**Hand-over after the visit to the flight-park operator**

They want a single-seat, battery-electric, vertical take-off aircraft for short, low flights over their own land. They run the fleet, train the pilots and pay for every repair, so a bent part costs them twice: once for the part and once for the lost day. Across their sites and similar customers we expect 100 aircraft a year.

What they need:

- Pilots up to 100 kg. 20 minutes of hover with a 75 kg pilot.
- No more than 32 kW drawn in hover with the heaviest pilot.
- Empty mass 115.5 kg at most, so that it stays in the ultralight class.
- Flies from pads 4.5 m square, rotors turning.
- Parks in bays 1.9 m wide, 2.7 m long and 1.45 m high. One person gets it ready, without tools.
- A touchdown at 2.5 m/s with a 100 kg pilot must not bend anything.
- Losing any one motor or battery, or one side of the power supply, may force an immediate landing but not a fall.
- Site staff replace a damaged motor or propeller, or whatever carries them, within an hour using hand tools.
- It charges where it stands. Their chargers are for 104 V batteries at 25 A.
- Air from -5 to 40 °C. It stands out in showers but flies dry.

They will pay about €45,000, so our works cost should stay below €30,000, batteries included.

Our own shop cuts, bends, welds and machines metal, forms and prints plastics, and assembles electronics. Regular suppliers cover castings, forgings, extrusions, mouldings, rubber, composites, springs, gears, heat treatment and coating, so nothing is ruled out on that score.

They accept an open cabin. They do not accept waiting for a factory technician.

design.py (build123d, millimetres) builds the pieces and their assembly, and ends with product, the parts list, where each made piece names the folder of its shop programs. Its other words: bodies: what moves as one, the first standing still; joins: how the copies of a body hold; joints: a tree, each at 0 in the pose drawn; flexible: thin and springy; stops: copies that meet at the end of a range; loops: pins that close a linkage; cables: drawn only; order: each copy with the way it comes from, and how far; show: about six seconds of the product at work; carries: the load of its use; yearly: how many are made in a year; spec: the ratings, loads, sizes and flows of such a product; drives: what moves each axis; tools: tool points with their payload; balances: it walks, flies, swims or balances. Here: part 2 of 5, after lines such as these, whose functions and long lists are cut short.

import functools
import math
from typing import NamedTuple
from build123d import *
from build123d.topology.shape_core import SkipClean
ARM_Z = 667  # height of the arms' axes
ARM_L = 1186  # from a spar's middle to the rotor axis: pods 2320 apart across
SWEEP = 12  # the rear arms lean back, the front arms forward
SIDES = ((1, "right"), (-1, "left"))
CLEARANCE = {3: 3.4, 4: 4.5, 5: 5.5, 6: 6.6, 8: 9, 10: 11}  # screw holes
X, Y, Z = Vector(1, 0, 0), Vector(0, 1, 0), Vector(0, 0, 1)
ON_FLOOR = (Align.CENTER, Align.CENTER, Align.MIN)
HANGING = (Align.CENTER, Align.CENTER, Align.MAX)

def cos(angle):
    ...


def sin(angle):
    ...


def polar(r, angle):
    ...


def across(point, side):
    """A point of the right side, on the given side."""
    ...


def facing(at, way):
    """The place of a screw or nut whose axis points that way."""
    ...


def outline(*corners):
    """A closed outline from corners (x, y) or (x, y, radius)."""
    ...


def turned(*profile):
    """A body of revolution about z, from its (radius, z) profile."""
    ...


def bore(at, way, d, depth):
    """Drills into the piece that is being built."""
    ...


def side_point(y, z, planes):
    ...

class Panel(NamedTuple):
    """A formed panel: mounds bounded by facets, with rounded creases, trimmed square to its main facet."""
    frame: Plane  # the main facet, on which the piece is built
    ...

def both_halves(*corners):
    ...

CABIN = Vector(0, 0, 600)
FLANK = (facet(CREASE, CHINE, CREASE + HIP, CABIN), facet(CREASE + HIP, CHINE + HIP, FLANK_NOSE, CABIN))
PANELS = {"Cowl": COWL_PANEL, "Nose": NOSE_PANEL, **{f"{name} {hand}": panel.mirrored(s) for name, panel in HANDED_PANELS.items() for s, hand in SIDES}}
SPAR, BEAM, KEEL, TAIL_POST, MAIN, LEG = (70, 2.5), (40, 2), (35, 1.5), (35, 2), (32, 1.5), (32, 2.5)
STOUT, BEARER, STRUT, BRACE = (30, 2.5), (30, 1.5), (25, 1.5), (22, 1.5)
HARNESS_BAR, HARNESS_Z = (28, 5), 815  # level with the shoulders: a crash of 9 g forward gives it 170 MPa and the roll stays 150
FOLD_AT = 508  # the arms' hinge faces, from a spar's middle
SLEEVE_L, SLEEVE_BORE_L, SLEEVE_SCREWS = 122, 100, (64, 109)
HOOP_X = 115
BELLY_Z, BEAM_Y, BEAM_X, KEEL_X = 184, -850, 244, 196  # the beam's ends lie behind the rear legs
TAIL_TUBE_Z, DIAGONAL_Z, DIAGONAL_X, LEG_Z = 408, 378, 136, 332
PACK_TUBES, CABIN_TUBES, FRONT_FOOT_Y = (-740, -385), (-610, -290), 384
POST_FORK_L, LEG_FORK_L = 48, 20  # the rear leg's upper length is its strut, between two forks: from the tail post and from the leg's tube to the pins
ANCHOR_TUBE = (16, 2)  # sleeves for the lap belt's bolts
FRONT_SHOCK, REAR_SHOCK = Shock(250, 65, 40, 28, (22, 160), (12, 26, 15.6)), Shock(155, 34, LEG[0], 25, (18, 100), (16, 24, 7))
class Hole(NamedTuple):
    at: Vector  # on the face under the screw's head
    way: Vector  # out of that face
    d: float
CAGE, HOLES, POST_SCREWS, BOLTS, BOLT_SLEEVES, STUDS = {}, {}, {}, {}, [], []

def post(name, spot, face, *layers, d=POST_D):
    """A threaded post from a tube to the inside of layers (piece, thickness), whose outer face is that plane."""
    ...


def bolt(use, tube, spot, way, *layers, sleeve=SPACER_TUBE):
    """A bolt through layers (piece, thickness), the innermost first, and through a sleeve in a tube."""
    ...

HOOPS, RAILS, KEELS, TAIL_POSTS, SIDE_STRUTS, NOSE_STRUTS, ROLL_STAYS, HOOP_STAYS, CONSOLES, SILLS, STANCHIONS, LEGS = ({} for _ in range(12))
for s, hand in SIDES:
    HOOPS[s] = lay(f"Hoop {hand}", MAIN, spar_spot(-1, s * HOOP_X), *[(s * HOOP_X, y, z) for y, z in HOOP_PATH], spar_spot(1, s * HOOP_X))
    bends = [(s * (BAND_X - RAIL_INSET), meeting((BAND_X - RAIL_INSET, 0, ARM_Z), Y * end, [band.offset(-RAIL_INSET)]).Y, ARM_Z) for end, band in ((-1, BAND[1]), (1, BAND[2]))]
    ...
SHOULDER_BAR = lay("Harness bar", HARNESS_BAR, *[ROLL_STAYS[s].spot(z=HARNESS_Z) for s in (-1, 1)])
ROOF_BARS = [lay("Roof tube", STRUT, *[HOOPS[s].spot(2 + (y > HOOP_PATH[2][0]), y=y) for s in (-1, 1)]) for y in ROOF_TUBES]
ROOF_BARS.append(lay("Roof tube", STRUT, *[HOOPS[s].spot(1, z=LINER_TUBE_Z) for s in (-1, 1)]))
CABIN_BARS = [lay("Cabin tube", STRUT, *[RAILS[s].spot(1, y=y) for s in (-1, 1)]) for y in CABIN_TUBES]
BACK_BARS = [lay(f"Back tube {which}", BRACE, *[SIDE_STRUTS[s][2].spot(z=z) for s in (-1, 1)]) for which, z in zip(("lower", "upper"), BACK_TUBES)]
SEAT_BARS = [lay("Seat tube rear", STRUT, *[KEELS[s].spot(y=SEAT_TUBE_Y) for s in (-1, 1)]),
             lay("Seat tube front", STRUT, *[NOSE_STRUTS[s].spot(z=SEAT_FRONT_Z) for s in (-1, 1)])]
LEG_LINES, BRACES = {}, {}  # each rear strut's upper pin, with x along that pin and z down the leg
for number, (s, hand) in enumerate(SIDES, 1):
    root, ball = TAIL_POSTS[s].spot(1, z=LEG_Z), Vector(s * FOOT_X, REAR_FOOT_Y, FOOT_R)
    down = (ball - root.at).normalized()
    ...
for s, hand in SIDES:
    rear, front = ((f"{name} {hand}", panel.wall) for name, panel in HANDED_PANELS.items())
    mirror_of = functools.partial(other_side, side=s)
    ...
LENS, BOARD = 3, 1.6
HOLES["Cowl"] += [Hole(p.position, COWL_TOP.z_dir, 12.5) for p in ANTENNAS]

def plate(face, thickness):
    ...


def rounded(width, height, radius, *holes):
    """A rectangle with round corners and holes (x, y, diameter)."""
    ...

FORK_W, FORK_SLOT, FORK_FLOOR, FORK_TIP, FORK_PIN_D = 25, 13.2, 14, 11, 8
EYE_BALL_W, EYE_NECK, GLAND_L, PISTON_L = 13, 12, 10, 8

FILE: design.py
def strut_fork(length):
    """A slotted rod, with its pin along x through the origin."""
    with BuildPart() as fork:
        with Locations((0, 0, FORK_TIP)):
            Cylinder(LEG[0] / 2, length + FORK_TIP, align=HANGING)
        with BuildSketch(Plane.XY.offset(FORK_TIP)):
            Rectangle(2 * LEG[0], 2 * LEG[0])
            Rectangle(FORK_W, 2 * LEG[0], mode=Mode.SUBTRACT)
            Rectangle(FORK_SLOT, 2 * LEG[0])
        extrude(amount=-FORK_TIP - FORK_FLOOR, mode=Mode.SUBTRACT)
        bore((-FORK_W / 2, 0, 0), X, FORK_PIN_D, FORK_W)
    return fork.part


def make_leg_fork():
    return strut_fork(LEG_FORK_L)


def post_fork_notch():
    """The hole-saw cut for the tail post: start, way, diameter and depth."""
    line, root = LEG_LINES[1], TAIL_POSTS[1].spot(1, z=LEG_Z)
    way = line.to_local_coords(line.origin + root.along)
    return line.to_local_coords(root.at) - way * root.d, way, root.d, 2 * root.d


def make_post_fork():
    with BuildPart() as fork:
        add(strut_fork(POST_FORK_L))
        bore(*post_fork_notch())
    return fork.part


def shock_eye(shock, z, toward):
    """An eye with its neck, across x; a rear strut's eye is the seat of a ball."""
    hole, outside, width = shock.eye
    with BuildPart() as eye:
        with BuildSketch(Plane.YZ):
            with Locations((0, z)):
                Circle(outside / 2)
            with Locations((0, z + toward * shock.barrel[0] / 2)):
                Rectangle(EYE_NECK, shock.barrel[0])
        extrude(amount=width / 2, both=True)
        with Locations(facing((0, 0, z), X)):
            if shock == REAR_SHOCK:
                Sphere(hole / 2, mode=Mode.SUBTRACT)
            else:
                Cylinder(hole / 2, width, mode=Mode.SUBTRACT)
    return eye.part


def shock_body(shock):
    """Its gas room, oil ways and charging valve are left undrawn"""
    (start, end), r, rod = shock.barrel, shock.d / 2, shock.plunger / 2
    gland = end - GLAND_L
    roof = gland - PISTON_L - shock.stroke
    with BuildPart() as body:
        add(turned((0, start), (r, start, 3), (r, end, 1), (rod, end), (rod, gland), (r - 2, gland), (r - 2, roof), (0, roof)))
        add(shock_eye(shock, 0, 1))
    return body.part


def shock_plunger(shock):
    """With the piston that ends its stroke both ways."""
    piston, rod, gland, end = shock.d / 2 - 2.03, shock.plunger / 2 - 0.03, shock.barrel[1] - GLAND_L, shock.length - shock.barrel[0]
    with BuildPart() as plunger:
        add(turned((0, gland - PISTON_L), (piston, gland - PISTON_L), (piston, gland), (rod, gland), (rod, end, 2), (0, end)))
        add(shock_eye(shock, shock.length, -1))
    return plunger.part


def make_eye_ball():
    with BuildPart() as ball:
        Sphere(REAR_SHOCK.eye[0] / 2 - 0.03)
        Cylinder(REAR_SHOCK.eye[0], EYE_BALL_W, mode=Mode.INTERSECT)
        Cylinder(FORK_PIN_D / 2, EYE_BALL_W, mode=Mode.SUBTRACT)
    return ball.part


# ---------------------------------------------------------------- folded sheet
class Bend(NamedTuple):
    at: tuple  # the middle of the bend, in the flat
    out: tuple  # toward the flange
    angle: float
    radius: float


def k_factor(radius, t):
    return 0.38 if radius <= t else 0.43 if radius <= 3 * t else 0.5


def allowance(angle, radius, t):
    return math.radians(abs(angle)) * (radius + k_factor(radius, t) * t)


def deduction(t):
    """What a square bend at a radius of one thickness takes off the sum of its outside legs."""
    return 4 * t - allowance(90, t, t)


def folded(flat, t, bends):
    """Sheet folded along its bends, the outermost first."""
    with BuildPart() as sheet:
        extrude(flat, t, dir=Z)
        for bend in bends:
            out, length = Vector(bend.out), allowance(bend.angle, bend.radius, t)
            root = Plane(Vector(bend.at) - out * length / 2, z_dir=out)
            flange = split(sheet.part, root.offset(length), keep=Keep.TOP, mode=Mode.PRIVATE)
            split(bisect_by=root, keep=Keep.BOTTOM)
            axis = Axis(root.origin + Z * (t + bend.radius if bend.angle > 0 else -bend.radius), out.cross(Z) * math.copysign(1, bend.angle))
            cut = [f for f in sheet.faces() if abs(root.to_local_coords(f.center()).Z) < 1e-4 and f.normal_at().dot(out) > 0.999]
            revolve(cut, axis, abs(bend.angle))
            add(flange.translate(-out * length).rotate(axis, abs(bend.angle)))
    return sheet.part


def pierced(face, *holes):
    """A flat with round holes (x, y, diameter) and windows (x, y, width, height, radius)."""
    with BuildSketch() as flat:
        add(face)
        for x, y, *size in holes:
            with Locations((x, y)):
                if len(size) == 1:
                    Circle(size[0] / 2, mode=Mode.SUBTRACT)
                else:
                    RectangleRounded(*size, mode=Mode.SUBTRACT)
    return flat.face()


def symmetric(*corners):
    """An outline from its right half."""
    return outline(*corners, *[(-c[0], *c[1:]) for c in reversed(corners)])


# ---------------------------------------------------------------- battery tray, straps and floor
KEEL_TOP = BELLY_Z + KEEL[0] / 2
PACK_W, PACK_L, PACK_H, PACK_T, PACK_X, PACK_Y = 172, 528, 124, 1, 90.5, -553
COVER_GAP = 0.4  # all round between a pack's base and its cover, filled with sealant
TRAY_T, TRAY_X, TRAY_WALL_X, TRAY_WALL, TRAY_LIP, TRAY_L = 1.5, 178, 165, 88, 26, PACK_L + 12
TRAY_WINDOWS, TRAY_WINDOW = (-109.5, -36.5, 36.5, 109.5), (34, 52, 5)
STRAP_Y, STRAP_W, STRAP_T, STRAP_X = (-725, -335), 30, 2, 210
MODULE, MODULE_X, MODULE_Y, MODULE_SCREW_Y = (78, 440, 116), 40, -38, 188
MODULE_SCREWS = [(i * MODULE_X, MODULE_Y + j * MODULE_SCREW_Y) for i in (-1, 1) for j in (-1, 1)]  # their heads locate the pack in the tray
TRAY_AT = Pos(0, PACK_Y, KEEL_TOP)
PACK_Z = KEEL_TOP + TRAY_T
STRAP_PAD_T, STRAP_GAP, TRAY_PAD_T = 6, 4, 3  # foam under the straps, rubber on the pack tubes
STRAP_H, STRAP_HALF = PACK_H + PACK_T + STRAP_GAP + STRAP_T, PACK_X + PACK_W / 2 + COVER_GAP + PACK_T + STRAP_T + 1
for s, _ in SIDES:
    for y in STRAP_Y:
        bolt("Tray", KEELS[s], KEELS[s].spot(y=y), Z, ("Battery tray", TRAY_T), ("Pack strap", STRAP_T))


def tray_flat():
    line = (TRAY_L - deduction(TRAY_T)) / 2
    rear, front = (line + h - deduction(TRAY_T) / 2 for h in (TRAY_WALL, TRAY_LIP))
    ears = [c for y in STRAP_Y for c in ((TRAY_X, y - PACK_Y - 18, 3), (STRAP_X, y - PACK_Y - 18, 6), (STRAP_X, y - PACK_Y + 18, 6), (TRAY_X, y - PACK_Y + 18, 3))]
    face = symmetric((TRAY_WALL_X, -rear, 8), (TRAY_WALL_X, 14 - line), (TRAY_X, 28 - line), *ears, (TRAY_X, line - 24), (TRAY_WALL_X, line - 12), (TRAY_WALL_X, front, 8))
    face = pierced(face, *[(s * KEEL_X, y - PACK_Y, CLEARANCE[6]) for s, _ in SIDES for y in STRAP_Y],
                   *[(x, 14 + TRAY_WINDOW[1] / 2 - rear, *TRAY_WINDOW) for x in TRAY_WINDOWS],
                   *[(s * PACK_X + x, y, 11.5) for s, _ in SIDES for x, y in MODULE_SCREWS],
                   *[(s * PACK_X, y, 130, 130, 20) for s, _ in SIDES for y in (-90, 65)])  # lightening
    return face, TRAY_T, [Bend((0, line), Y, 90, TRAY_T), Bend((0, -line), -Y, 90, TRAY_T)]


def make_battery_tray():
    return folded(*tray_flat())


def strap_flat():
    """Drawn with its back on the table; it lies on the packs upside down."""
    top = STRAP_HALF - deduction(STRAP_T) / 2
    foot = top + STRAP_H - deduction(STRAP_T)
    along = lambda x: foot + x - STRAP_HALF + STRAP_T - deduction(STRAP_T) / 2
    face = rounded(2 * along(STRAP_X), STRAP_W, 6, *[(s * along(KEEL_X), 0, CLEARANCE[6]) for s, _ in SIDES])
    return face, STRAP_T, [Bend((s * x, 0), X * s, angle, STRAP_T) for x, angle in ((foot, -90), (top, 90)) for s, _ in SIDES]


def make_pack_strap():
    return folded(*strap_flat())


def strap_pad_flat():
    return rounded(2 * PACK_X + PACK_W - 12, STRAP_W - 4, 4)


def make_strap_pad():
    return plate(strap_pad_flat(), STRAP_PAD_T)


def tray_pad_flat():
    return rounded(2 * TRAY_WALL_X, 20, 4)


def make_tray_pad():
    return plate(tray_pad_flat(), TRAY_PAD_T)


# A web on each hoop stay closes the bay beside the hoop.
WEB_T, WEB_EDGE = 1.5, ((735, 222), (860, 222), (1165, 146))  # z and x of its outer edge
STAY_WAY = HOOP_STAYS[1].spot(z=ARM_Z).along
WEB = Plane(HOOP_STAYS[1].spot(z=ARM_Z).at, X, STAY_WAY.cross(X)).offset(BRACE[0] / 2)


def web_flat():
    on_web = lambda z, x: (x - WEB.origin.X, (z - WEB.origin.Z) / WEB.y_dir.Z, 5)
    inner = HOOP_X + MAIN[0] / 2 + 1.5
    return outline(on_web(WEB_EDGE[0][0], inner), *[on_web(z, x) for z, x in WEB_EDGE], on_web(WEB_EDGE[-1][0], inner))


def make_hoop_web():
    return plate(web_flat(), WEB_T)


# The floor follows the keels up to the footrest
FLOOR_T, FLOOR_R, FLOOR_FROM, FLOOR_END, FLOOR_BOLTS, RANGER_AT = 2.5, 135, 404, 265, ((0, 455), (1, 640), (1, 820), (2, 950)), (-30, 468)
FLOOR_WINDOW, FLOOR_GRID = (58, 58, 12), (70, 70)  # lightening
FLOOR_SLOPES = [math.degrees(math.atan2(b.Z - a.Z, b.Y - a.Y)) for a, b in zip(KEELS[1].path, KEELS[1].path[1:])]
for s, _ in SIDES:
    for leg, y in FLOOR_BOLTS:
        bolt("Floor", KEELS[s], KEELS[s].spot(leg, y=y), Vector(0, -sin(FLOOR_SLOPES[leg]), cos(FLOOR_SLOPES[leg])), ("Floor", FLOOR_T))


def floor_flat():
    knees, starts, bends = KEELS[1].path[1:3], [], []
    turns = [b - a for a, b in zip(FLOOR_SLOPES, FLOOR_SLOPES[1:])]
    run = knees[0].Y
    for knee, after, turn in zip(knees, KEELS[1].path[2:], turns):
        back = (FLOOR_R + FLOOR_T + KEEL[0] / 2) * math.tan(math.radians(turn / 2))
        length = allowance(turn, FLOOR_R, FLOOR_T)
        bends.insert(0, Bend((0, run - back + length / 2), Y, turn, FLOOR_R))
        starts.append(run - 2 * back + length)
        run = starts[-1] + math.hypot(after.Y - knee.Y, after.Z - knee.Z)
    along = lambda leg, y: starts[leg - 1] + (y - knees[leg - 1].Y) / cos(FLOOR_SLOPES[leg]) if leg else y
    zone = [(b.at[1] - allowance(b.angle, FLOOR_R, FLOOR_T) / 2, b.at[1] + allowance(b.angle, FLOOR_R, FLOOR_T) / 2) for b in reversed(bends)]
    face = symmetric((KEEL_X - 22, FLOOR_FROM, 6), (KEEL_X + 14, FLOOR_FROM + 36, 6), (KEEL_X + 14, zone[0][1] + 5), (knees[1].X + 24, zone[1][0] - 5),
                     (knees[1].X + 24, zone[1][1] + 5), (knees[1].X - 6, starts[1] + FLOOR_END, 15))
    holes = [(s * KEELS[1].spot(leg, y=y).at.X, along(leg, y), CLEARANCE[6]) for s, _ in SIDES for leg, y in FLOOR_BOLTS]
    for middle, columns, rows in (((zone[0][1] + zone[1][0]) / 2, 4, 4), (starts[1] + 170, 3, 2)):
        holes += [(p.position.X, middle + p.position.Y, *FLOOR_WINDOW) for p in GridLocations(*FLOOR_GRID, columns, rows).local_locations]
    return pierced(face, *holes, (*RANGER_AT, 10), *[(RANGER_AT[0] + x, RANGER_AT[1], CLEARANCE[3]) for x in (-16, 16)]), FLOOR_T, bends


def make_floor():
    return folded(*floor_flat())


def make_rangefinder():
    with BuildPart() as unit:
        extrude(rounded(46, 28, 6), -38)
        for x in (-10, 10):
            bore((x, 0, -38), Z, 15, 2)
        for x in (-16, 16):
            bore((x, 0, 0), -Z, 3, 9)
    return unit.part


# ---------------------------------------------------------------- seat
PAN_WALL, BACK_WALL, PAN_FLAT, BACK_FLAT, SEAT_BOLT_X, HEADREST_Z = 5, 3, 168, 148, 105, 962
BELT_W, BELT_T, BELT_X, BELT_TAIL, BELT_SLOT = 46, 2, 65, 16, 565
LAP_Y, LAP_ANGLE, LAP_RISE = 35, 55, 290  # the lap belt runs from a node of the keel, behind the seat's corner, up through the hip joint
ANCHOR_D, ANCHOR_PITCH, ANCHOR_L, ANCHOR_EYE = 11.11, 1.27, 50.8, 11.5  # 7/16-20 UNF, the standard belt anchor


def resting_on(bars):
    """The underside of a shell that lies on two tubes: the origin over the first, y toward the second, z into the tubes."""
    a, b = (bar.spot(x=0).at for bar in bars)
    into = X.cross(b - a).normalized()
    into = into if into.dot(a - CABIN - Y * 250) > 0 else -into
    return Plane(a - into * bars[0].d / 2, (b - a).cross(into), into)


def seat_shell(base, wall, flat, edge, ends, *windows):
    point = lambda x, y: base.from_local_coords((x, y, 0))
    wings = [Plane(point(s * flat, 0), z_dir=base.z_dir * cos(50) + base.x_dir * s * sin(50)) for s, _ in SIDES]
    curls = [Plane(point(0, y), z_dir=base.z_dir * cos(35) + base.y_dir * sin(35)) for y in ends]
    return Panel(base, ((base, *wings, *curls),), 20, wall, both_halves(*[(point(x, y), r) for x, y, r in edge]),
                 tuple(tuple((point(x, y), r) for x, y, r in window) for window in windows))


PAN, BACK = resting_on(SEAT_BARS), resting_on(BACK_BARS)
BACK_TOP = (HEADREST_Z - BACK.origin.Z) / BACK.y_dir.Z - 8
PANELS["Seat pan"] = seat_shell(PAN, PAN_WALL, PAN_FLAT, ((150, -66, 15), (186, 40, 40), (186, 220, 60), (158, 335, 30)), ())
PANELS["Seat back"] = seat_shell(BACK, BACK_WALL, BACK_FLAT, ((135, -100, 15), (205, 60, 80), (215, 520, 60), (120, 620, 40), (112, BACK_TOP, 25)), (BACK_TOP - 28,),
                                 *[[(s * BELT_X + i * 27, BELT_SLOT + j * 8, 7) for i, j in ((1, 1), (-1, 1), (-1, -1), (1, -1))] for s, _ in SIDES])
for s, _ in SIDES:
    for shell, base, bars in (("Seat pan", PAN, SEAT_BARS), ("Seat back", BACK, BACK_BARS)):
        for bar in bars:
            bolt(shell, bar, bar.spot(x=s * SEAT_BOLT_X), -base.z_dir, (shell, PANELS[shell].wall))
    bolt("Lap belt", KEELS[s], KEELS[s].spot(y=LAP_Y), X * -s, ("Harness", BELT_T), sleeve=ANCHOR_TUBE)
post("Headrest post", SHOULDER_BAR.spot(x=0), BACK.reverse().offset(BACK_WALL), ("Seat back", BACK_WALL), d=16)


class Pad(NamedTuple):
    base: Plane
    shell: str
    y: float
    width: float
    length: float
    height: float
    rolls: int
    lift: float = 0  # off the shell

    @property
    def place(self):
        return self.base.location * Pos(0, self.y, -PANELS[self.shell].wall - self.lift) * Rot(0, 180, 0)


# For a landing that bottoms the legs there is more stroke in the seat: expanded polypropylene of 20 g/l crushes at 100 kPa, through 35 of its 50.
# It gives way at about 10 g, which the pan and its three tubes bear. The pad is changed afterwards
CRUSH_PAD = Pad(PAN, "Seat pan", 148, 304, 346, 50, 1)
PADS = {"Seat cushion": Pad(PAN, "Seat pan", CRUSH_PAD.y, 296, 338, 24, 4, CRUSH_PAD.height), "Back cushion": Pad(BACK, "Seat back", 240, 262, 560, 28, 6),
        "Headrest": Pad(BACK, "Seat back", BACK_TOP - 84, 190, 88, 40, 1)}


def head_pockets(pad):
    """Room for the bolt heads under the pad that is being built."""
    for hole in HOLES[pad.shell]:
        at = Plane(pad.place).to_local_coords(hole.at)
        if abs(at.Y) < pad.length / 2 and not pad.lift:
            with Locations((at.X, at.Y)):
                Cone(9, 8, 5, align=ON_FLOOR, mode=Mode.SUBTRACT)


def cushion(name):
    """Integral-skin foam, with flutes across it."""
    pad = PADS[name]
    with BuildPart() as foam:
        extrude(rounded(pad.width, pad.length, 30), pad.height, taper=8)
        fillet(foam.edges().group_by(Axis.Z)[-1], 12)
        for k in range(1, pad.rolls):
            with Locations((0, pad.length * (k / pad.rolls - 0.5), pad.height + 6)):
                Cylinder(11, pad.width + 10, rotation=(0, 90, 0), mode=Mode.SUBTRACT)
        head_pockets(pad)
    return foam.part


def make_crush_pad():
    with BuildPart() as foam:
        extrude(rounded(CRUSH_PAD.width, CRUSH_PAD.length, 30), CRUSH_PAD.height, taper=3)
        head_pockets(CRUSH_PAD)
    return foam.part


def webbing(plane, *points):
    with BuildPart() as strap:
        with BuildLine(plane) as run:
            FilletPolyline(*[tuple(plane.to_local_coords(p))[:2] for p in points], radius=9)
        start = Plane(run.line @ 0, plane.z_dir, run.line % 0)
        with BuildSketch(start):
            Rectangle(BELT_W, BELT_T)
        sweep(path=run.line)
    return strap.part


def make_harness():
    """Buckled up: the shoulder straps are wrapped round the harness bar, the lap belt's end plates are bolted inside the keels."""
    bar, back = SHOULDER_BAR.spot(x=0).at, lambda y, z: BACK.from_local_coords((0, y, z))
    lap = Plane((0, LAP_Y, BELLY_Z), X, (0, -sin(LAP_ANGLE), cos(LAP_ANGLE)))
    buckle, inside = lap.from_local_coords((0, LAP_RISE, 0)), KEEL_X - KEEL[0] / 2 - BELT_T / 2
    with BuildPart() as harness:
        with Locations(Plane(buckle, X, lap.y_dir)):
            Box(2 * BELT_X + BELT_W + 6, BELT_W + 8, 8)
            Cylinder(32, 22, align=ON_FLOOR)
        for s, _ in SIDES:
            side = Plane((s * BELT_X, 0, 0), Y, X)
            with Locations(Plane(bar + X * s * BELT_X, Y, X)):
                Cylinder(HARNESS_BAR[0] / 2 + 2 * BELT_T, BELT_W + 2)
                Cylinder(HARNESS_BAR[0] / 2, BELT_W + 2, mode=Mode.SUBTRACT)
            add(webbing(side, bar + Z * (HARNESS_BAR[0] / 2 + BELT_T), back(BELT_SLOT, 0), back(BELT_SLOT - 22, -55), back(300, -75), buckle + lap.z_dir * 70, buckle))
            add(webbing(lap, *[lap.from_local_coords((s * x, y, 0)) for x, y in ((inside, -BELT_TAIL), (inside, LAP_RISE - 45), (130, LAP_RISE), (60, LAP_RISE))]))
        for eye, _ in BOLTS["Lap belt"]:
            with Locations(eye):
                Cylinder(ANCHOR_EYE / 2, BELT_T, align=HANGING, mode=Mode.SUBTRACT)
    return harness.part

# ---------------------------------------------------------------- controls
DASH_T, DASH_SIZE, DASH_POST_X, DISPLAY_Y, SWITCH_HOLE = 4, (186, 132), 62, -63, 22.5  # the display hangs under its posts, below the pilot's view of the horizon
DISPLAY_SCREWS = [(i * 37.5, j * 37.5) for i in (-1, 1) for j in (-1, 1)]  # VESA 75
DASH = Plane(ROOF_BARS[2].spot(x=0).at + Vector(0, -cos(10), sin(10)) * 32, X, (0, -cos(10), sin(10)))
STICK_T, STICK_SWING, STICK_BALL, CONTROL_POST_D = 4, 20, 32, 20
STICK_SCREWS = [(i * 24, j * 24) for i in (-1, 1) for j in (-1, 1)]
CONTROL_Y, CONTROL_Z, CONTROL_POST_Y = 320, 385, 52  # within a forearm's reach, with the arm on the thigh
STICK, SWITCHES = (Plane((x, CONTROL_Y, CONTROL_Z), X, Z) for x in (222, -246))
SWITCH_Y = {"Key switch": -30, "Stop button": 26}
for s, _ in SIDES:
    post("Dash post", ROOF_BARS[2].spot(x=s * DASH_POST_X), DASH, ("Dash plate", DASH_T), d=CONTROL_POST_D)
for s, face, piece in ((1, STICK, "Stick plate"), (-1, SWITCHES, "Switch plate")):
    for k in (-1, 1):
        post("Stick post", CONSOLES[s].spot(y=CONTROL_Y + k * CONTROL_POST_Y), face, (piece, STICK_T), d=CONTROL_POST_D)


def holes_in(name, frame):
    return [(*tuple(frame.to_local_coords(h.at))[:2], h.d) for h in HOLES[name]]


def dash_flat():
    width, height = DASH_SIZE
    face = symmetric((width / 2, 12 - height, 12), (width / 2, 12, 10))
    return pierced(face, *holes_in("Dash plate", DASH), (0, DISPLAY_Y, 140, 56, 12), *[(x, DISPLAY_Y + y, CLEARANCE[4]) for x, y in DISPLAY_SCREWS])


def make_dash_plate():
    return plate(dash_flat(), DASH_T)


def make_display():
    with BuildPart() as unit:
        extrude(rounded(176, 106, 8), 16)
        with BuildSketch(Plane.XY.offset(16)):
            Rectangle(154, 87)
        extrude(amount=-0.8, mode=Mode.SUBTRACT)
        for x, y in DISPLAY_SCREWS:
            bore((x, y, 0), Z, 4, 10)
    return unit.part


def make_stop_button():
    """The collar guards it against a stray knee."""
    return turned((0, -40), (10, -40), (10, -12), (11, -12), (11, 0), (25, 0), (25, 28), (22, 28), (22, 4), (9, 4), (9, 14), (20, 14), (20, 26, 8), (0, 26))


INLET_Y, INLET_Z, INLET_L = -420, 500, 52
INLETS = {s: facing(across(side_point(INLET_Y, INLET_Z, FLANK), s), across(FLANK[0].z_dir, s)) for s, _ in SIDES}
for s, hand in SIDES:
    HOLES[f"Rear side {hand}"].append(Hole(INLETS[s].position, across(FLANK[0].z_dir, s), SWITCH_HOLE))


def make_charge_inlet():
    """The gland at its back grips the lead."""
    return turned((0, -INLET_L), (8, -INLET_L, 3), (8, -36), (10, -36), (10, -12), (11, -12), (11, 0), (17, 0), (17, 2), (15, 2), (15, 8, 2), (0, 8))


def make_key_switch():
    with BuildPart() as unit:
        add(turned((0, -40), (10, -40), (10, -12), (11, -12), (11, 0), (15, 0), (15, 9, 3), (0, 9)))
        with BuildSketch(Plane.YZ):
            add(outline((-4, 9), (4, 9), (11, 18, 4), (11, 34, 6), (-11, 34, 6), (-11, 18, 4)))
        extrude(amount=1.5, both=True)
    return unit.part


def switch_flat():
    return pierced(outline((-28, -48, 12), (54, -72, 12), (54, 72, 12), (-28, 54, 12)), *holes_in("Switch plate", SWITCHES), *[(0, y, SWITCH_HOLE) for y in SWITCH_Y.values()])


def make_switch_plate():
    return plate(switch_flat(), STICK_T)


def make_switch_nut():
    with BuildPart() as nut:
        with BuildSketch():
            RegularPolygon(13.5, 6, major_radius=False)
            Circle(11, mode=Mode.SUBTRACT)
        extrude(amount=4)
    return nut.part


def stick_flat():
    return pierced(rounded(72, 2 * CONTROL_POST_Y + 28, 12), *holes_in("Stick plate", STICK), *[(x, y, CLEARANCE[4]) for x, y in STICK_SCREWS], (0, 0, 14))


def make_stick_plate():
    return plate(stick_flat(), STICK_T)


def make_stick_base():
    """A three-axis side stick; the mouth of the gate is the stop of its swing."""
    gate = 6 / cos(STICK_SWING) + 16 * math.tan(math.radians(STICK_SWING))
    with BuildPart() as base:
        extrude(rounded(66, 66, 10), STICK_BALL + 16)
        chamfer(base.edges().group_by(Axis.Z)[-1], 6)
        with Locations((0, 0, STICK_BALL)):
            Sphere(15.05, mode=Mode.SUBTRACT)
            Cylinder(gate, 20, align=ON_FLOOR, mode=Mode.SUBTRACT)
        for x, y in STICK_SCREWS:
            bore((x, y, 0), Z, 4, 10)
    return base.part


def make_stick_grip():
    with BuildPart() as grip:
        for z, y, width, depth in ((30, 0, 44, 52), (38, 0, 30, 36), (80, 5, 34, 42), (115, 12, 30, 38), (140, 20, 42, 50), (150, 22, 34, 40)):
            with BuildSketch(Plane.XY.offset(z)):
                with Locations((0, y)):
                    Ellipse(width / 2, depth / 2)
        loft(ruled=True)
        Sphere(15)
        Cylinder(6, 32, align=ON_FLOOR)
        with Locations((0, 14, 146)):  # the thumb wheel sets the climb
            Cylinder(10, 8, rotation=(0, 90, 0))
    return grip.part


LOOM_DROP, LOOM_R, TIE_T, TIE_W = (30, 67), 21.25, 1.2, 5  # the loom runs in conduit under the waist rail, between the struts and the skin
CONDUIT_BORE, CONDUIT_L = 36.5, 420
CONDUITS = ((1, -140, (-70, 130)), (2, 330, (400, 700)))  # leg of the rail, y of the conduit's rear end, y of its ties


def loom_axis(s, leg, y):
    """The loom's centre line beside a point of the rail, with x pointing away from the rail."""
    spot = RAILS[s].spot(leg, y=y)
    away = spot.along.cross(Z) * s * LOOM_DROP[0] - Z * LOOM_DROP[1]
    return Plane(spot.at + away, away, spot.along)


def make_loom_tie():
    """A double tie, round the rail and round the loom; x points from the one to the other."""
    run = math.hypot(*LOOM_DROP)
    with BuildPart() as tie:
        with BuildSketch():
            Rectangle(run, 4, align=(Align.MIN, Align.CENTER))
            for x, r in ((0, MAIN[0] / 2), (run, LOOM_R)):
                with Locations((x, 0)):
                    Circle(r + TIE_T)
                    Circle(r, mode=Mode.SUBTRACT)
        extrude(amount=TIE_W / 2, both=True)
    return tie.part


def make_antenna():
    return turned((0, -14), (6, -14), (6, 0), (24, 0), (23, 15, 9), (0, 15))


# ---------------------------------------------------------------- battery packs
PACK_LIP, PACK_SCREW_Z, PACK_SCREW_Y = 24, 15, (-220, 0, 160)
WALL_FLANGE, WALL_SCREW, COVER_LIP, PACK_RELIEF = 22, (12, 100), 14, 1.5  # the cover laps the base all round, and is screwed to the end walls' flanges
WALL_TOP = PACK_H - 1.5  # the end walls stop short of the cover's inside bends
COVER_SCREWS = [*[(y, PACK_SCREW_Z) for y in PACK_SCREW_Y], *[(k * (PACK_L / 2 - WALL_SCREW[0]), WALL_SCREW[1]) for k in (-1, 1)]]  # y, z
PACK_VENT, PACK_VENT_Z, MEMBRANE = (5, 40, 2.4), 80, (104, 52, 0.5)
POLE_X, POLE_Y, POLE_Z = 14.5, 172, 82
LINK_T, LINK_W, LINK_L, POLE_PITCH = 3, 18, 37, 30
CONTACTOR_AT = (MODULE_X + POLE_X - POLE_PITCH / 2, POLE_Y + LINK_L)
CONTACTOR_STUDS = ((28, 28), (-28, 28))
SOCKET_X, SOCKET_POLE_Y, SOCKET_SIZE, SOCKET_SCREW_X = CONTACTOR_AT[0] - POLE_PITCH, POLE_Y + 2 * LINK_L, (56, 26), 38
MONITOR_AT, MONITOR_SIZE, MONITOR_HOLES, MONITOR_Z = (-39, 222), (74, 60), [(i * 32, j * 25) for i in (-1, 1) for j in (-1, 1)], 8
PACKS = [Pos(s * PACK_X, PACK_Y, PACK_Z) for s, _ in SIDES]
PACK_POLES = [(s * MODULE_X + k * POLE_X, POLE_Y) for s in (-1, 1) for k in (-1, 1)]  # minus, fuse, fuse, plus
PACK_POLES += [(CONTACTOR_AT[0] + k * POLE_PITCH / 2, CONTACTOR_AT[1]) for k in (1, -1)] + [(SOCKET_X + k * POLE_PITCH / 2, SOCKET_POLE_Y) for k in (1, -1)]
MINUS_RUN = Vector(PACK_POLES[7]) - Vector(PACK_POLES[0])
CLINCH_HOLE, STANDOFF_HOLE = 5.4, 4.2
# Plates between the cells lead their heat to each module's floor and to fins on its top. The fins stand in windows of the cover, and the cell pad seals round them.
CELL_PAD_Y, COOLER_Y, COOLER_WINDOW, COOLER_FIN, COOLER_PITCH, COOLER_FINS = MODULE_Y - 12, -15, (56, 264, 6), (1.5, 250, 7.5), 6, 9
PRECHARGER, PRECHARGER_X, PRECHARGER_Z, PRECHARGER_SCREW_X = (40, 30, 12), -58, 48, 14
RELAY_X, RELAY_H = 54, 22  # the charge relay has the precharger's footprint
PRECHARGER_AT, RELAY_AT = (Plane((x, PACK_L / 2 - PACK_T, PRECHARGER_Z), X, -Y).location for x in (PRECHARGER_X, RELAY_X))


def pack_base_flat():
    less = deduction(PACK_T)
    side, end = (PACK_W - less) / 2, (PACK_L - less) / 2
    up = lambda z: end + z - less / 2
    lip, flange, neck, notch = side + PACK_LIP - less / 2, side + WALL_FLANGE - less / 2, side - PACK_RELIEF, end - WALL_FLANGE
    quarter = [(flange, up(WALL_TOP), 2), (flange, up(3), 1), (neck, up(3), 0.5), (neck, notch, 0.5), (lip, notch, 2)]
    face = symmetric(*[(x, -y, r) for x, y, r in quarter], *reversed(quarter))
    socket = up(POLE_Z - 2)
    face = pierced(face, *[(s * (side + PACK_SCREW_Z - less / 2), y, CLINCH_HOLE) for s, _ in SIDES for y in PACK_SCREW_Y],
                   *[(s * (side + WALL_SCREW[0] - less / 2), k * up(WALL_SCREW[1]), CLINCH_HOLE) for s, _ in SIDES for k in (-1, 1)],
                   *[(x, y, CLEARANCE[6]) for x, y in MODULE_SCREWS],
                   *[(MONITOR_AT[0] + x, MONITOR_AT[1] + y, STANDOFF_HOLE) for x, y in MONITOR_HOLES],
                   *[(CONTACTOR_AT[0] + x, CONTACTOR_AT[1] + y, 4) for x, y in CONTACTOR_STUDS],
                   (SOCKET_X, socket, SOCKET_SIZE[0] + 1, SOCKET_SIZE[1] + 1, 4), *[(SOCKET_X + s * SOCKET_SCREW_X, socket, CLINCH_HOLE) for s, _ in SIDES],
                   *[(x + s * PRECHARGER_SCREW_X, up(PRECHARGER_Z), CLEARANCE[3]) for x in (PRECHARGER_X, RELAY_X) for s, _ in SIDES],
                   *[(x, -up(PACK_VENT_Z), *PACK_VENT) for x in range(-40, 41, 20)])  # the cells vent to the rear, through a membrane
    return face, PACK_T, [*[Bend((s * side, 0), X * s, 90, PACK_T) for s, _ in SIDES], *[Bend((0, s * end), Y * s, 90, PACK_T) for s, _ in SIDES]]


def make_pack_base():
    return folded(*pack_base_flat())


def pack_cover_flat():
    """Drawn with its top on the table."""
    less = deduction(PACK_T)
    side, end = ((size + 2 * (COVER_GAP + PACK_T) - less) / 2 for size in (PACK_W, PACK_L))
    down = lambda z: side + PACK_H + PACK_T - z - less / 2
    quarter = [(side - PACK_RELIEF, end + COVER_LIP - less / 2, 2), (side - PACK_RELIEF, end - PACK_RELIEF, 0.5), (down(3), end - PACK_RELIEF, 3)]
    face = symmetric(*[(x, -y, r) for x, y, r in quarter], *reversed(quarter))
    face = pierced(face, *[(s * down(z), -y, 5) for s, _ in SIDES for y, z in COVER_SCREWS], *[(s * MODULE_X, -COOLER_Y, *COOLER_WINDOW) for s, _ in SIDES])
    return face, PACK_T, [*[Bend((0, s * end), Y * s, 90, PACK_T) for s, _ in SIDES], *[Bend((s * side, 0), X * s, 90, PACK_T) for s, _ in SIDES]]


def make_pack_cover():
    return folded(*pack_cover_flat())


def make_cell_module():
    """Fourteen pouch cells between end plates that are tapped from below, with both poles and the sense socket on a step at the front."""
    width, length, height = MODULE
    with BuildPart() as module:
        Box(*MODULE, align=ON_FLOOR)
        with Locations((0, length / 2, POLE_Z - PACK_T - 5)):
            Box(width, 48, height, align=ON_FLOOR, mode=Mode.SUBTRACT)
        with Locations((0, COOLER_Y - MODULE_Y, height)), GridLocations(COOLER_PITCH, 0, COOLER_FINS, 1):
            Box(*COOLER_FIN, align=ON_FLOOR)
        for k in (-1, 1):
            with Locations((k * POLE_X, POLE_Y - MODULE_Y, POLE_Z - PACK_T)):
                Cylinder(9, 5, align=HANGING)
            bore((k * POLE_X, POLE_Y - MODULE_Y, POLE_Z - PACK_T), -Z, 6, 13)
            bore((0, k * MODULE_SCREW_Y, 0), Z, 6, 13)
    return module.part


def cell_pad_flat():
    return pierced(rounded(2 * MODULE_X + MODULE[0], MODULE[1] - 50, 10), *[(s * MODULE_X, COOLER_Y - CELL_PAD_Y, *COOLER_WINDOW) for s, _ in SIDES])


CELL_PAD_T = 10  # squeezed to 7 by the cover


def make_cell_pad():
    return plate(cell_pad_flat(), CELL_PAD_T)


def link_flat(length):
    with BuildSketch() as bar:
        SlotCenterToCenter(length, LINK_W)
        with GridLocations(length, 0, 2, 1):
            Circle(CLEARANCE[6] / 2, mode=Mode.SUBTRACT)
    return bar.face()


def make_plus_link():
    return plate(link_flat(LINK_L), LINK_T)


def make_minus_link():
    return plate(link_flat(MINUS_RUN.length), LINK_T)


def make_fuse():
    with BuildPart() as fuse:
        extrude(link_flat(2 * (MODULE_X - POLE_X)), LINK_T)
        with Locations((0, 0, -3)):
            Box(28, 20, 14, align=ON_FLOOR)
    return fuse.part


def make_contactor():
    top = POLE_Z - PACK_T
    with BuildPart() as unit:
        extrude(rounded(64, 38, 10), top - 5)
        with BuildSketch():
            add(outline((-35, 0), (35, 0), (35, 35, 5), (-35, 35, 5)))
            with Locations(*CONTACTOR_STUDS):
                Circle(2.25, mode=Mode.SUBTRACT)
        extrude(amount=4)
        for k in (-1, 1):
            with Locations((k * POLE_PITCH / 2, 0, top)):
                Cylinder(9, 5, align=HANGING)
            bore((k * POLE_PITCH / 2, 0, top), -Z, 6, 13)
    return unit.part


def wall_unit(height):
    with BuildPart() as unit:
        extrude(rounded(*PRECHARGER[:2], 3), height)
        for s, _ in SIDES:
            bore((s * PRECHARGER_SCREW_X, 0, 0), Z, 3, 9)
    return unit.part


SOCKET_TAB, SOCKET_FLANGE, SOCKET_FLOOR, SOCKET_MOUTH, CATCH_Y, PLUG_END = PACK_L / 2 - PACK_T - SOCKET_POLE_Y, 6, 8, 24, 16, 54


def make_pack_socket():
    """Two power poles, a charging pole and twelve small pins; y = 0 on the inside of the end wall. The chamfered corner keys the plug."""
    width, height = SOCKET_SIZE
    with BuildPart() as socket:
        with BuildSketch(Plane.XZ.offset(-PACK_T)):
            RectangleRounded(2 * SOCKET_SCREW_X + 12, height + 8, 5)
        extrude(amount=-SOCKET_FLANGE)
        with BuildSketch(Plane.XZ.offset(6)):
            RectangleRounded(width, height, 3.5)
        extrude(amount=-6 - SOCKET_MOUTH)
        with BuildSketch(Plane.XZ.offset(-SOCKET_FLOOR)):
            add(plug_key())
        extrude(amount=-SOCKET_MOUTH, mode=Mode.SUBTRACT)
        with Locations((0, CATCH_Y - 2.1, height / 2)):
            Box(12, 4.4, 2, mode=Mode.SUBTRACT)
        for k in (-1, 1):
            with Locations((k * POLE_PITCH / 2, -15, 2)):
                Box(16, 20, 8, align=HANGING)
            bore((k * POLE_PITCH / 2, -SOCKET_TAB, 2), -Z, 6, 8)
            bore((k * SOCKET_SCREW_X, 0, 0), Y, CLEARANCE[4], SOCKET_MOUTH)
    return socket.part


def plug_key():
    x, z = SOCKET_SIZE[0] / 2 - 3, SOCKET_SIZE[1] / 2 - 3
    return outline((-x, -z), (x, -z), (x, z - 6), (x - 6, z), (-x, z))


def make_pack_plug():
    with BuildPart() as plug:
        with BuildSketch(Plane.XZ.offset(-SOCKET_FLOOR)):
            add(plug_key())
        extrude(amount=SOCKET_FLOOR - PLUG_END)
        with BuildSketch(Plane.XZ.offset(-PLUG_END)):
            RectangleRounded(*SOCKET_SIZE, 6)
        extrude(amount=PLUG_END - SOCKET_MOUTH - 1)
        top = SOCKET_SIZE[1] / 2
        with BuildSketch(Plane.YZ):  # the latch, with a lead-in on its barb
            add(outline((44, top - 1), (44, top + 2), (CATCH_Y - 4, top + 2), (CATCH_Y - 4, top + 0.5), (CATCH_Y - 1, top - 0.6), (CATCH_Y, top - 0.6),
                        (CATCH_Y, top + 0.5), (39, top + 0.5), (39, top - 1)))
        extrude(amount=5, both=True)
    return plug.part


def monitor_board_flat():
    return rounded(*MONITOR_SIZE, 3, *[(x, y, 3.2) for x, y in MONITOR_HOLES])


def make_monitor_board():
    return plate(monitor_board_flat(), BOARD)


# ---------------------------------------------------------------- avionics deck behind the seat
DECK_T, DECK_SIZE, DECK_BOLT_X = 1.5, (420, 350), 150
AVIONICS = Plane((0, sum(CABIN_TUBES) / 2, ARM_Z + STRUT[0] / 2 + DECK_T), X, Z)
UNITS = {"Distribution block": ((165, 50), (76, 60, 50)), "Converter": ((165, -75), (60, 76, 18))}  # place, size
UNIT_SCREW_Y = 20
# Each rail has a hub board under a cover, with a socket for each of its leads.
BUS_HUB_AT, BUS_HUB, BUS_HUB_Z, COVER_T, COVER_SKIRT = (88, 10), (64, 88, 34), 4, 2, 5
BUS_HUB_HOLES = [(i * 27, j * 39) for i in (-1, 1) for j in (-1, 1)]
HUB_ROWS = ((39, ("front 1", "front 2", "front 3", "front 4")), (28, ("stick", "antenna", "instrument", "front lock", "pack")), (17, ("key", "stop", "flight 1", "flight 2", "flight 3")),
            (-27, ("rear lock", "tail lamp", "strip lamp")), (-38, ("rear 1", "rear 2", "rear 3", "rear 4")))
HUB_SOCKETS = {name: (11 * (k - (len(row) - 1) / 2), y) for y, row in HUB_ROWS for k, name in enumerate(row)} | {"own rail": (23, -26), "far rail": (-23, -26)}
CASE_SIZE, CASE_WALL, LID_T, LID_SEAL, LID_HOLE = (98, 172, 20), 3, 3, 1.2, 10  # the lid squeezes its gasket to LID_SEAL
BUFFER, EAR_T, CASE_EARS = (15, 15), 3, [(i * 32, j * 95) for i in (-1, 1) for j in (-1, 1)]  # the case stands on four rubber buffers
DECK_NOTCH = (224, 36)  # lightening
CASE_SCREWS = [*[(i * 44, y) for i in (-1, 1) for y in (-81, -27, 27, 81)], (0, -81), (0, 81)]
STATIC_PORT, STATIC_VENT = 5, (13, 0.3)  # under each barometer the floor has a port, which a membrane keeps dry
FLIGHT_SIZE, FLIGHT_Y, FLIGHT_Z, FLIGHT_HOLES = (78, 48), (-52, 0, 52), 10, [(i * 34, j * 19) for i in (-1, 1) for j in (-1, 1)]
FLIGHT_SOCKET_X, BAROMETER = 33, (8, -15)
STATIC_PORTS = [(BAROMETER[0], BAROMETER[1] + y) for y in FLIGHT_Y]
CASE_AT = AVIONICS.location * Pos(0, 0, BUFFER[1])
for bar in CABIN_BARS:
    for s, _ in SIDES:
        bolt("Deck", bar, bar.spot(x=s * DECK_BOLT_X), Z, ("Avionics deck", DECK_T))


def deck_flat():
    screws = [(s * x, y + k * UNIT_SCREW_Y, CLEARANCE[4]) for (x, y), _ in UNITS.values() for s, _ in SIDES for k in (-1, 1)]
    screws += [(s * BUS_HUB_AT[0] + x, BUS_HUB_AT[1] + y, CLEARANCE[3]) for s, _ in SIDES for x, y in BUS_HUB_HOLES]
    x, y, notch = DECK_SIZE[0] / 2, DECK_SIZE[1] / 2, DECK_NOTCH[0] / 2
    face = symmetric((notch, DECK_NOTCH[1] - y, 12), (notch, -y, 6), (x, -y, 12), (x, y, 12))
    return pierced(face, *holes_in("Avionics deck", AVIONICS), *screws, *[(*ear, CLEARANCE[4]) for ear in CASE_EARS], *[(s * 88, row, 56, 66, 12) for s, _ in SIDES for row in (-85, 105)])


def make_avionics_deck():
    return plate(deck_flat(), DECK_T)


def deck_unit(name, ribs):
    width, length, height = UNITS[name][1]
    with BuildPart() as unit:
        extrude(rounded(width, length, 4), height)
        with Locations((0, 0, height)):
            with GridLocations(width / (ribs + 1), 0, ribs, 1):
                Box(3, length - 14, 6, mode=Mode.SUBTRACT)
        for k in (-1, 1):
            bore((0, k * UNIT_SCREW_Y, 0), Z, 4, 9)
    return unit.part


def make_distribution_block():
    return deck_unit("Distribution block", 1)


def make_converter():
    return deck_unit("Converter", 8)


def hub_board_flat():
    return rounded(*BUS_HUB[:2], 4, *[(x, y, 3.2) for x, y in BUS_HUB_HOLES])


def make_hub_board():
    return plate(hub_board_flat(), BOARD)


def make_hub_cover():
    """A roof with a drip edge, on four pillars; the leads leave under it."""
    width, length, height = BUS_HUB
    with BuildPart() as cover:
        with BuildSketch(Plane.XY.offset(height)):
            RectangleRounded(width + 2 * COVER_T, length + 2 * COVER_T, 6)
        extrude(amount=-COVER_SKIRT)
        with BuildSketch(Plane.XY.offset(height - COVER_T)):
            RectangleRounded(width, length, 4)
        extrude(amount=-COVER_SKIRT, mode=Mode.SUBTRACT)
        with Locations(*[(*hole, BUS_HUB_Z + BOARD) for hole in BUS_HUB_HOLES]):
            Cylinder(3.5, height - BUS_HUB_Z - BOARD, align=ON_FLOOR)
            Cylinder(1.15, 9, align=ON_FLOOR, mode=Mode.SUBTRACT)
    return cover.part


def make_buffer():
    with BuildPart() as buffer:
        Cylinder(BUFFER[0] / 2, BUFFER[1], align=ON_FLOOR)
        bore((0, 0, 0), Z, 4, 6)
        bore((0, 0, BUFFER[1]), -Z, 4, 6)
    return buffer.part


def case_room():
    with BuildSketch() as room:
        RectangleRounded(CASE_SIZE[0] - 2 * CASE_WALL, CASE_SIZE[1] - 2 * CASE_WALL, 2)
        with Locations(*CASE_SCREWS):
            Circle(4.5, mode=Mode.SUBTRACT)
    return room.face()


def make_computer_case():
    width, length, height = CASE_SIZE
    with BuildPart() as case:
        extrude(rounded(width, length, 5), height)
        with BuildSketch():
            for x, y in CASE_EARS:
                with Locations((x, y - math.copysign(4, y))):
                    RectangleRounded(16, 24, 7)
                with Locations((x, y)):
                    Circle(CLEARANCE[4] / 2, mode=Mode.SUBTRACT)
        extrude(amount=EAR_T)
        with BuildSketch(Plane.XY.offset(CASE_WALL)):
            add(case_room())
        extrude(amount=height, mode=Mode.SUBTRACT)
        seats = [(x, y + row) for row in FLIGHT_Y for x, y in FLIGHT_HOLES]
        with Locations(*seats):
            Cylinder(3.5, FLIGHT_Z, align=ON_FLOOR)
        for x, y in seats:
            bore((x, y, FLIGHT_Z), -Z, 2.3, 8.8)
        for x, y in CASE_SCREWS:
            bore((x, y, height), -Z, 2.3, 11)
        for x, y in STATIC_PORTS:
            bore((x, y, 0), Z, STATIC_PORT, CASE_WALL)
    return case.part


def make_static_vent():
    with BuildPart() as patch:
        Cylinder(STATIC_VENT[0] / 2, STATIC_VENT[1], align=ON_FLOOR)
    return patch.part


def lid_outline():
    return rounded(*CASE_SIZE[:2], 5, *[(x, y, CLEARANCE[3]) for x, y in CASE_SCREWS])


def lid_gasket_flat():
    with BuildSketch() as gasket:
        add(lid_outline())
        add(case_room(), mode=Mode.SUBTRACT)
    return gasket.face()


def make_lid_gasket():
    return plate(lid_gasket_flat(), GASKET)


LID_LEADS = [(s * FLIGHT_SOCKET_X, y) for s, _ in SIDES for y in FLIGHT_Y]


def make_computer_lid():
    return plate(pierced(lid_outline(), *[(x, y, LID_HOLE) for x, y in LID_LEADS]), LID_T)


def flight_board_flat():
    return rounded(*FLIGHT_SIZE, 3, *[(x, y, 3.2) for x, y in FLIGHT_HOLES])


def make_flight_board():
    return plate(flight_board_flat(), BOARD)


# ---------------------------------------------------------------- arm hinge: x out from the stop face, +y toward the cabin
ARM_D, ARM_WALL = 70, 1.5
SLEEVE_D, SLEEVE_SEAT, SLEEVE_THROAT, JOINT_D, JOINT_L = 76, 70.4, 62, 82, SLEEVE_L - SLEEVE_BORE_L
SLEEVE_FLAT, LATCH_FLAT, RIB_TOP, RIB_W, RIB_END = 39.5, 42.5, 40, 14, 77  # ribs on the cabin's side, on the latch's side, and above and below
KNUCKLE, TONGUE, KNUCKLE_L, KNUCKLE_R = 30, 15, 40, 10.5  # half heights of the lugs and the tongue
PIN_Y, LUG_R, HINGE_D, CATCH_D, STOW_D, SAFETY_D = 56, 13, 12, 10, 8, 5
LUG_IN, LUG_OUT = PIN_Y - LUG_R, PIN_Y + LUG_R
FOLD = 100
STOW_R, EAR_OUT = 22, 87  # a ball-lock pin through an ear of the fork locks the folded arm
STOW_AT = (STOW_R * cos(FOLD), PIN_Y + STOW_R * sin(FOLD))
FORK_DEPTH = (LUG_R - STOW_R * cos(FOLD)) / sin(FOLD)  # the tongue's flank stops on the edge of the fork's floor
BUSH_D, BUSH_L, BUSH_FLANGE = 14, 14, 1
INTERFERENCE, STOW_HOLE, SAFETY_HOLE, THROAT_CHAMFER = 0.04, STOW_D + 0.2, SAFETY_D + 0.2, 1.5
O_RING, O_GROOVE = (67.5, 2.5), (3, 2)  # seals the open joint and keeps it from rattling
# The latch turns between two ears of the inner hinge, on the joint's own line, and hooks behind a pin between two ears of the outer hinge.
LATCH_HALF, LATCH_SLOT, LATCH_SWING, LATCH_HUB, HEEL_R = 20, 20.2, 40, 11, 6
LATCH_FACE, LATCH_BACK, LATCH_END = 7.5, 18, 58  # from its pivot
CATCH_X, CATCH_EAR, HOOK_SLOT, FINGER_END = 26, 11, 12, 42.5
HEEL_L = (PIN_Y - LATCH_FLAT - HEEL_R) / sin(LATCH_SWING)  # the open latch's heel stops on the sleeve
SAFETY_X, TOE_T, PLUNGER_THREAD, PLUNGER_STROKE = 51, 8, 8, 5  # the safety pin is captive in the latch's toe, and its spring drives it into the lower ear
SENSOR_X, SENSOR_L, SENSOR_GAP = 37, 30, 1  # it sees the hook only when the arm is open and the latch is so far shut that the safety pin drops in
SENSOR_Y = LATCH_FACE + SENSOR_GAP - PIN_Y


@functools.cache
def sleeve_section(d=SLEEVE_D, ribs=4, latch_side=0, hinge_side=0):
    """The sleeve seen along the arm, with its ribs, and a wing of that half height on either side."""
    with BuildSketch() as section:
        Circle(d / 2)
        for angle, top in ((0, SLEEVE_FLAT), (180, LATCH_FLAT), (90, RIB_TOP), (270, RIB_TOP))[:ribs]:
            add(outline((top, -RIB_W / 2), (top, RIB_W / 2), (top - 12, RIB_W / 2 + 12), (top - 12, -RIB_W / 2 - 12)).rotate(Axis.Z, angle))
        for way, half, out in ((-1, latch_side, LUG_OUT), (1, hinge_side, EAR_OUT)):
            if half:
                with Locations((way * out / 2, 0)):
                    Rectangle(out, 2 * half)
        fillet([v for v in section.vertices() if abs(math.hypot(v.X, v.Y) - d / 2) < 0.01], KNUCKLE_R)
    return section.face()


# Sections from the sleeve's end to the joint, each with the distance from the stop face at which it ends.
INNER_SECTIONS = (((SLEEVE_D, 4, 0, 0), KNUCKLE_L), ((SLEEVE_D, 4, 0, KNUCKLE), JOINT_L), ((JOINT_D, 0, RIB_TOP, KNUCKLE), -LUG_R))
OUTER_SECTIONS = (((SLEEVE_D, 2, 0, 0), RIB_END), ((SLEEVE_D, 4, 0, 0), LATCH_END), ((SLEEVE_D, 4, KNUCKLE, 0), KNUCKLE_L), ((SLEEVE_D, 4, KNUCKLE, TONGUE), JOINT_L),
                  ((JOINT_D, 0, KNUCKLE, TONGUE), -LUG_R))


def nose(way, side):
    """A lug's end, past the stop face, from the sleeve outward."""
    return [(0, side * LUG_IN), (way * 6, side * LUG_IN), (way * LUG_R, side * (LUG_IN + 7)), (way * LUG_R, side * LUG_OUT, LUG_R)]


def inner_hinge_plan():
    return outline((-SLEEVE_L, -LATCH_FLAT), (-JOINT_L, -LATCH_FLAT), (-JOINT_L, -PIN_Y, 8), (-9, -LUG_OUT, 13), *reversed(nose(1, -1)),
                   *nose(1, 1)[:3], (LUG_R, EAR_OUT, 17), (-9, EAR_OUT, 8), (-FORK_DEPTH, PIN_Y + STOW_R), (-KNUCKLE_L, PIN_Y, 10),
                   (-KNUCKLE_L, SLEEVE_FLAT), (-SLEEVE_L, SLEEVE_FLAT))


def outer_hinge_plan():
    near, out = CATCH_X - CATCH_EAR, -PIN_Y - CATCH_EAR
    return outline(*nose(-1, 1), (KNUCKLE_L, LUG_OUT, 20), (KNUCKLE_L, SLEEVE_FLAT), (SLEEVE_L, SLEEVE_FLAT), (SLEEVE_L, -LATCH_FLAT), (LATCH_END, -LATCH_FLAT),
                   (LATCH_END, out, CATCH_EAR), (near, out, CATCH_EAR), (near, -LATCH_FLAT, KNUCKLE_R), (0, -LATCH_FLAT))


def sleeve_bores(way):
    """The tube's seat with its lead-in, the cables' throat and the cross screws' holes."""
    seat, throat = SLEEVE_SEAT / 2, SLEEVE_THROAT / 2
    room = turned((0, 0), (seat + 0.8, 0), (seat, 0.8), (seat, SLEEVE_BORE_L), (throat, SLEEVE_BORE_L), (throat, SLEEVE_L - THROAT_CHAMFER),
                  (throat + THROAT_CHAMFER, SLEEVE_L), (0, SLEEVE_L))
    add(room.moved(facing(X * way * SLEEVE_L, X * -way)), mode=Mode.SUBTRACT)
    for x in SLEEVE_SCREWS:
        bore((way * x, -LATCH_FLAT, 0), Y, CLEARANCE[6], LATCH_FLAT + SLEEVE_FLAT)


def sleeve_body(way, sections, plan):
    """A hinge half as its sections and its plan leave it, with the latch's slot."""
    with BuildPart() as half:
        for (_, start), (section, end) in zip(((None, SLEEVE_L), *sections), sections):
            with BuildSketch(Plane.YZ.offset(way * start)):
                add(sleeve_section(*section))
            extrude(amount=way * (end - start))
        extrude(plan, JOINT_D, both=True, mode=Mode.INTERSECT)
        with Locations((0, -LATCH_FLAT)):
            Box(2 * SLEEVE_L, PIN_Y, 2 * LATCH_SLOT, align=(Align.CENTER, Align.MAX, Align.CENTER), mode=Mode.SUBTRACT)
    return half.part


# x, y, diameter and half length: the hinge screw, the latch's pivot and the stow pin
INNER_PINS = ((0, PIN_Y, HINGE_D, KNUCKLE), (0, -PIN_Y, CATCH_D, RIB_TOP), (*STOW_AT, STOW_HOLE, KNUCKLE))


def make_inner_hinge():
    with BuildPart() as hinge:
        add(sleeve_body(-1, INNER_SECTIONS, inner_hinge_plan()))
        with BuildSketch(Plane.YZ.offset(-FORK_DEPTH)):
            add(fork_slot())
        extrude(amount=KNUCKLE_L, mode=Mode.SUBTRACT)
        sleeve_bores(-1)
        for x, y, d, half in INNER_PINS:
            bore((x, y, half), -Z, d, 2 * half)
        with BuildSketch(Plane.YZ):
            Circle((sum(O_RING) + O_GROOVE[0]) / 2)
            Circle((sum(O_RING) - O_GROOVE[0]) / 2, mode=Mode.SUBTRACT)
        extrude(amount=-O_GROOVE[1], mode=Mode.SUBTRACT)
    return hinge.part


def fork_slot():
    half = TONGUE + BUSH_FLANGE + 0.1
    return outline((SLEEVE_FLAT - 0.5, -half, 5.5), (EAR_OUT + 8, -half), (EAR_OUT + 8, half), (SLEEVE_FLAT - 0.5, half, 5.5))


# x, y, diameter and half length: the bushes, the catch pin (H7 on m6) and the stow pin
OUTER_PINS = ((0, PIN_Y, BUSH_D, TONGUE), (CATCH_X, -PIN_Y, CATCH_D, KNUCKLE), (STOW_R, PIN_Y, STOW_HOLE, TONGUE))


def make_outer_hinge():
    with BuildPart() as hinge:
        add(sleeve_body(1, OUTER_SECTIONS, outer_hinge_plan()))
        sleeve_bores(1)
        for x, y, d, half in (*OUTER_PINS, (SAFETY_X, -PIN_Y, SAFETY_HOLE, KNUCKLE)):
            bore((x, y, half), -Z, d, 2 * half)
        bore((SENSOR_X, -LATCH_FLAT, 0), Y, 8, 10)  # M8x1 for the lock sensor
    return hinge.part


def make_hinge_bush():
    r = (BUSH_D + INTERFERENCE) / 2
    return turned((HINGE_D / 2, BUSH_FLANGE), (10, BUSH_FLANGE), (10, 0), (r, 0), (r, -BUSH_L), (HINGE_D / 2, -BUSH_L))


def make_hinge_seal():
    with BuildPart() as seal:
        Torus(sum(O_RING) / 2, O_RING[1] / 2)
    return seal.part


def latch_outline(hand):
    """About its pivot; hand 1 shuts anticlockwise. The hook's slot is an arc about the pivot, so the arm's load can't open it."""
    lean = math.asin((LATCH_HUB - HEEL_R) / HEEL_L)
    heel, run, hook = -LATCH_HUB / math.sin(lean), 1 / math.tan(lean), CATCH_X + CATCH_D / 2 + 0.1
    with BuildSketch() as latch:
        add(outline((heel, 0, HEEL_R), (heel + run * LATCH_BACK, -LATCH_BACK, 25), (FINGER_END, -LATCH_BACK, 25), (LATCH_END, -LATCH_FACE, 7), (LATCH_END, LATCH_FACE, 7),
                    (CATCH_X - 4, LATCH_FACE), (8, LATCH_HUB, 12), (heel + run * LATCH_HUB, LATCH_HUB, LATCH_HUB)))
        with BuildLine():
            slot = CenterArc((0, 0), hook - HOOK_SLOT / 2, 0.75, 45)
        SlotArc(slot, HOOK_SLOT, mode=Mode.SUBTRACT)
        add(outline((CATCH_X, 3), (hook - 0.3, 3), (hook + 1.5, LATCH_HUB), (CATCH_X, LATCH_HUB)), mode=Mode.SUBTRACT)  # the lead-in draws the arm onto its seal
    return latch.face() if hand > 0 else latch.face().rotate(Axis.X, 180)


def latch(hand):
    with BuildPart() as hook:
        extrude(latch_outline(hand), LATCH_HALF, both=True)
        with Locations((FINGER_END, 0, TOE_T - LATCH_HALF)):
            Box(LATCH_END, LATCH_END, 2 * LATCH_HALF, align=(Align.MIN, Align.CENTER, Align.MIN), mode=Mode.SUBTRACT)
        for x, d in ((0, CATCH_D), (SAFETY_X, PLUNGER_THREAD)):
            bore((x, 0, -LATCH_HALF), Z, d, 2 * LATCH_HALF)
    return hook.part


def make_latch_right():
    return latch(1)


def make_latch_left():
    return latch(-1)


def make_plunger_body():
    r, outside, floor = SAFETY_D / 2, PLUNGER_THREAD / 2, 1.5 - TOE_T
    roof = floor + 2 + PLUNGER_STROKE
    return turned((r, -TOE_T), (outside, -TOE_T), (outside, 0), (5.5, 0), (5.5, 4), (r, 4), (r, roof), (r + 0.6, roof), (r + 0.6, floor), (r, floor))

def make_safety_pin():
    """The plunger's pin, with the collar that ends its stroke, and its knob."""
    r, tip, floor = SAFETY_D / 2 - 0.03, -TOE_T - PLUNGER_STROKE, 1.5 - TOE_T
    return turned((0, tip), (r - 0.6, tip), (r, tip + 1), (r, floor), (r + 0.5, floor), (r + 0.5, floor + 2), (r, floor + 2), (r, 4.5), (4, 4.5), (4, 9), (7, 12), (7, 15, 1.5), (0, 15))


def make_stow_pin():
    """Two balls under the fork keep it in until its button is pressed"""
    r, length = STOW_D / 2 - 0.02, 2 * KNUCKLE + 6
    return turned((0, -length), (r - 1, -length), (r, 1.5 - length), (r, 0), (6, 0), (6, 2), (10, 4), (10, 7, 1), (3, 7), (3, 9), (0, 9))


def make_lock_sensor():
    return turned((0, 0), (3.4, 0), (4, -0.6), (4, -SENSOR_L), (0, -SENSOR_L))


# ---------------------------------------------------------------- arm: x from the spar's middle
# At the fold each rail has a plug of its own, so an arm is wired on the bench and comes off whole. Their sockets sit in a bulkhead that the tube traps in the hinge
BULKHEAD_U, BULKHEAD_T, ROOT_W = FOLD_AT + SLEEVE_L - SLEEVE_BORE_L, 2, 17
ROOT_PLUG_D, ROOT_PLUG_L, ROOT_FLANGE, ROOT_NOSE, ROOT_TAIL = 26, 36, 3, 10, 16
ARM_FROM, ARM_TO = BULKHEAD_U + BULKHEAD_T, 1068
CONTROLLER_U, SINK_L, SINK_W = 1013, 110, 72
SADDLE_SCREW_X, LEAD_HOLES, LEAD_HOLE = 43, (-22, 0, 22), 16  # signal, supply and phase leads
COLLAR_U, COLLAR_L, ARM_LAMP_U = 929, 56, 913
NECK_D, NECK_BORE, NECK_FLANGE, SPIGOT_L, SPIGOT_BORE = 56, 50, 6, 110, 56.5
POD_W, POD_WALL, POD_R, POD_H, POD_SCREW_Z = 100, 4, 10, 176, 80  # a square tube that stands square to the craft, so the neck meets it at the arm's sweep
POD_BORE, POD_BORE_L = 93, 17  # bored seats for the motors
NECK_TO, NECK_WAY = ARM_L - 40, Vector(polar(1, 180 - SWEEP))
POD_EYE, POD_PORT = (60, 43), (40, 53)  # diameter and height of the round openings, and of those beside the neck
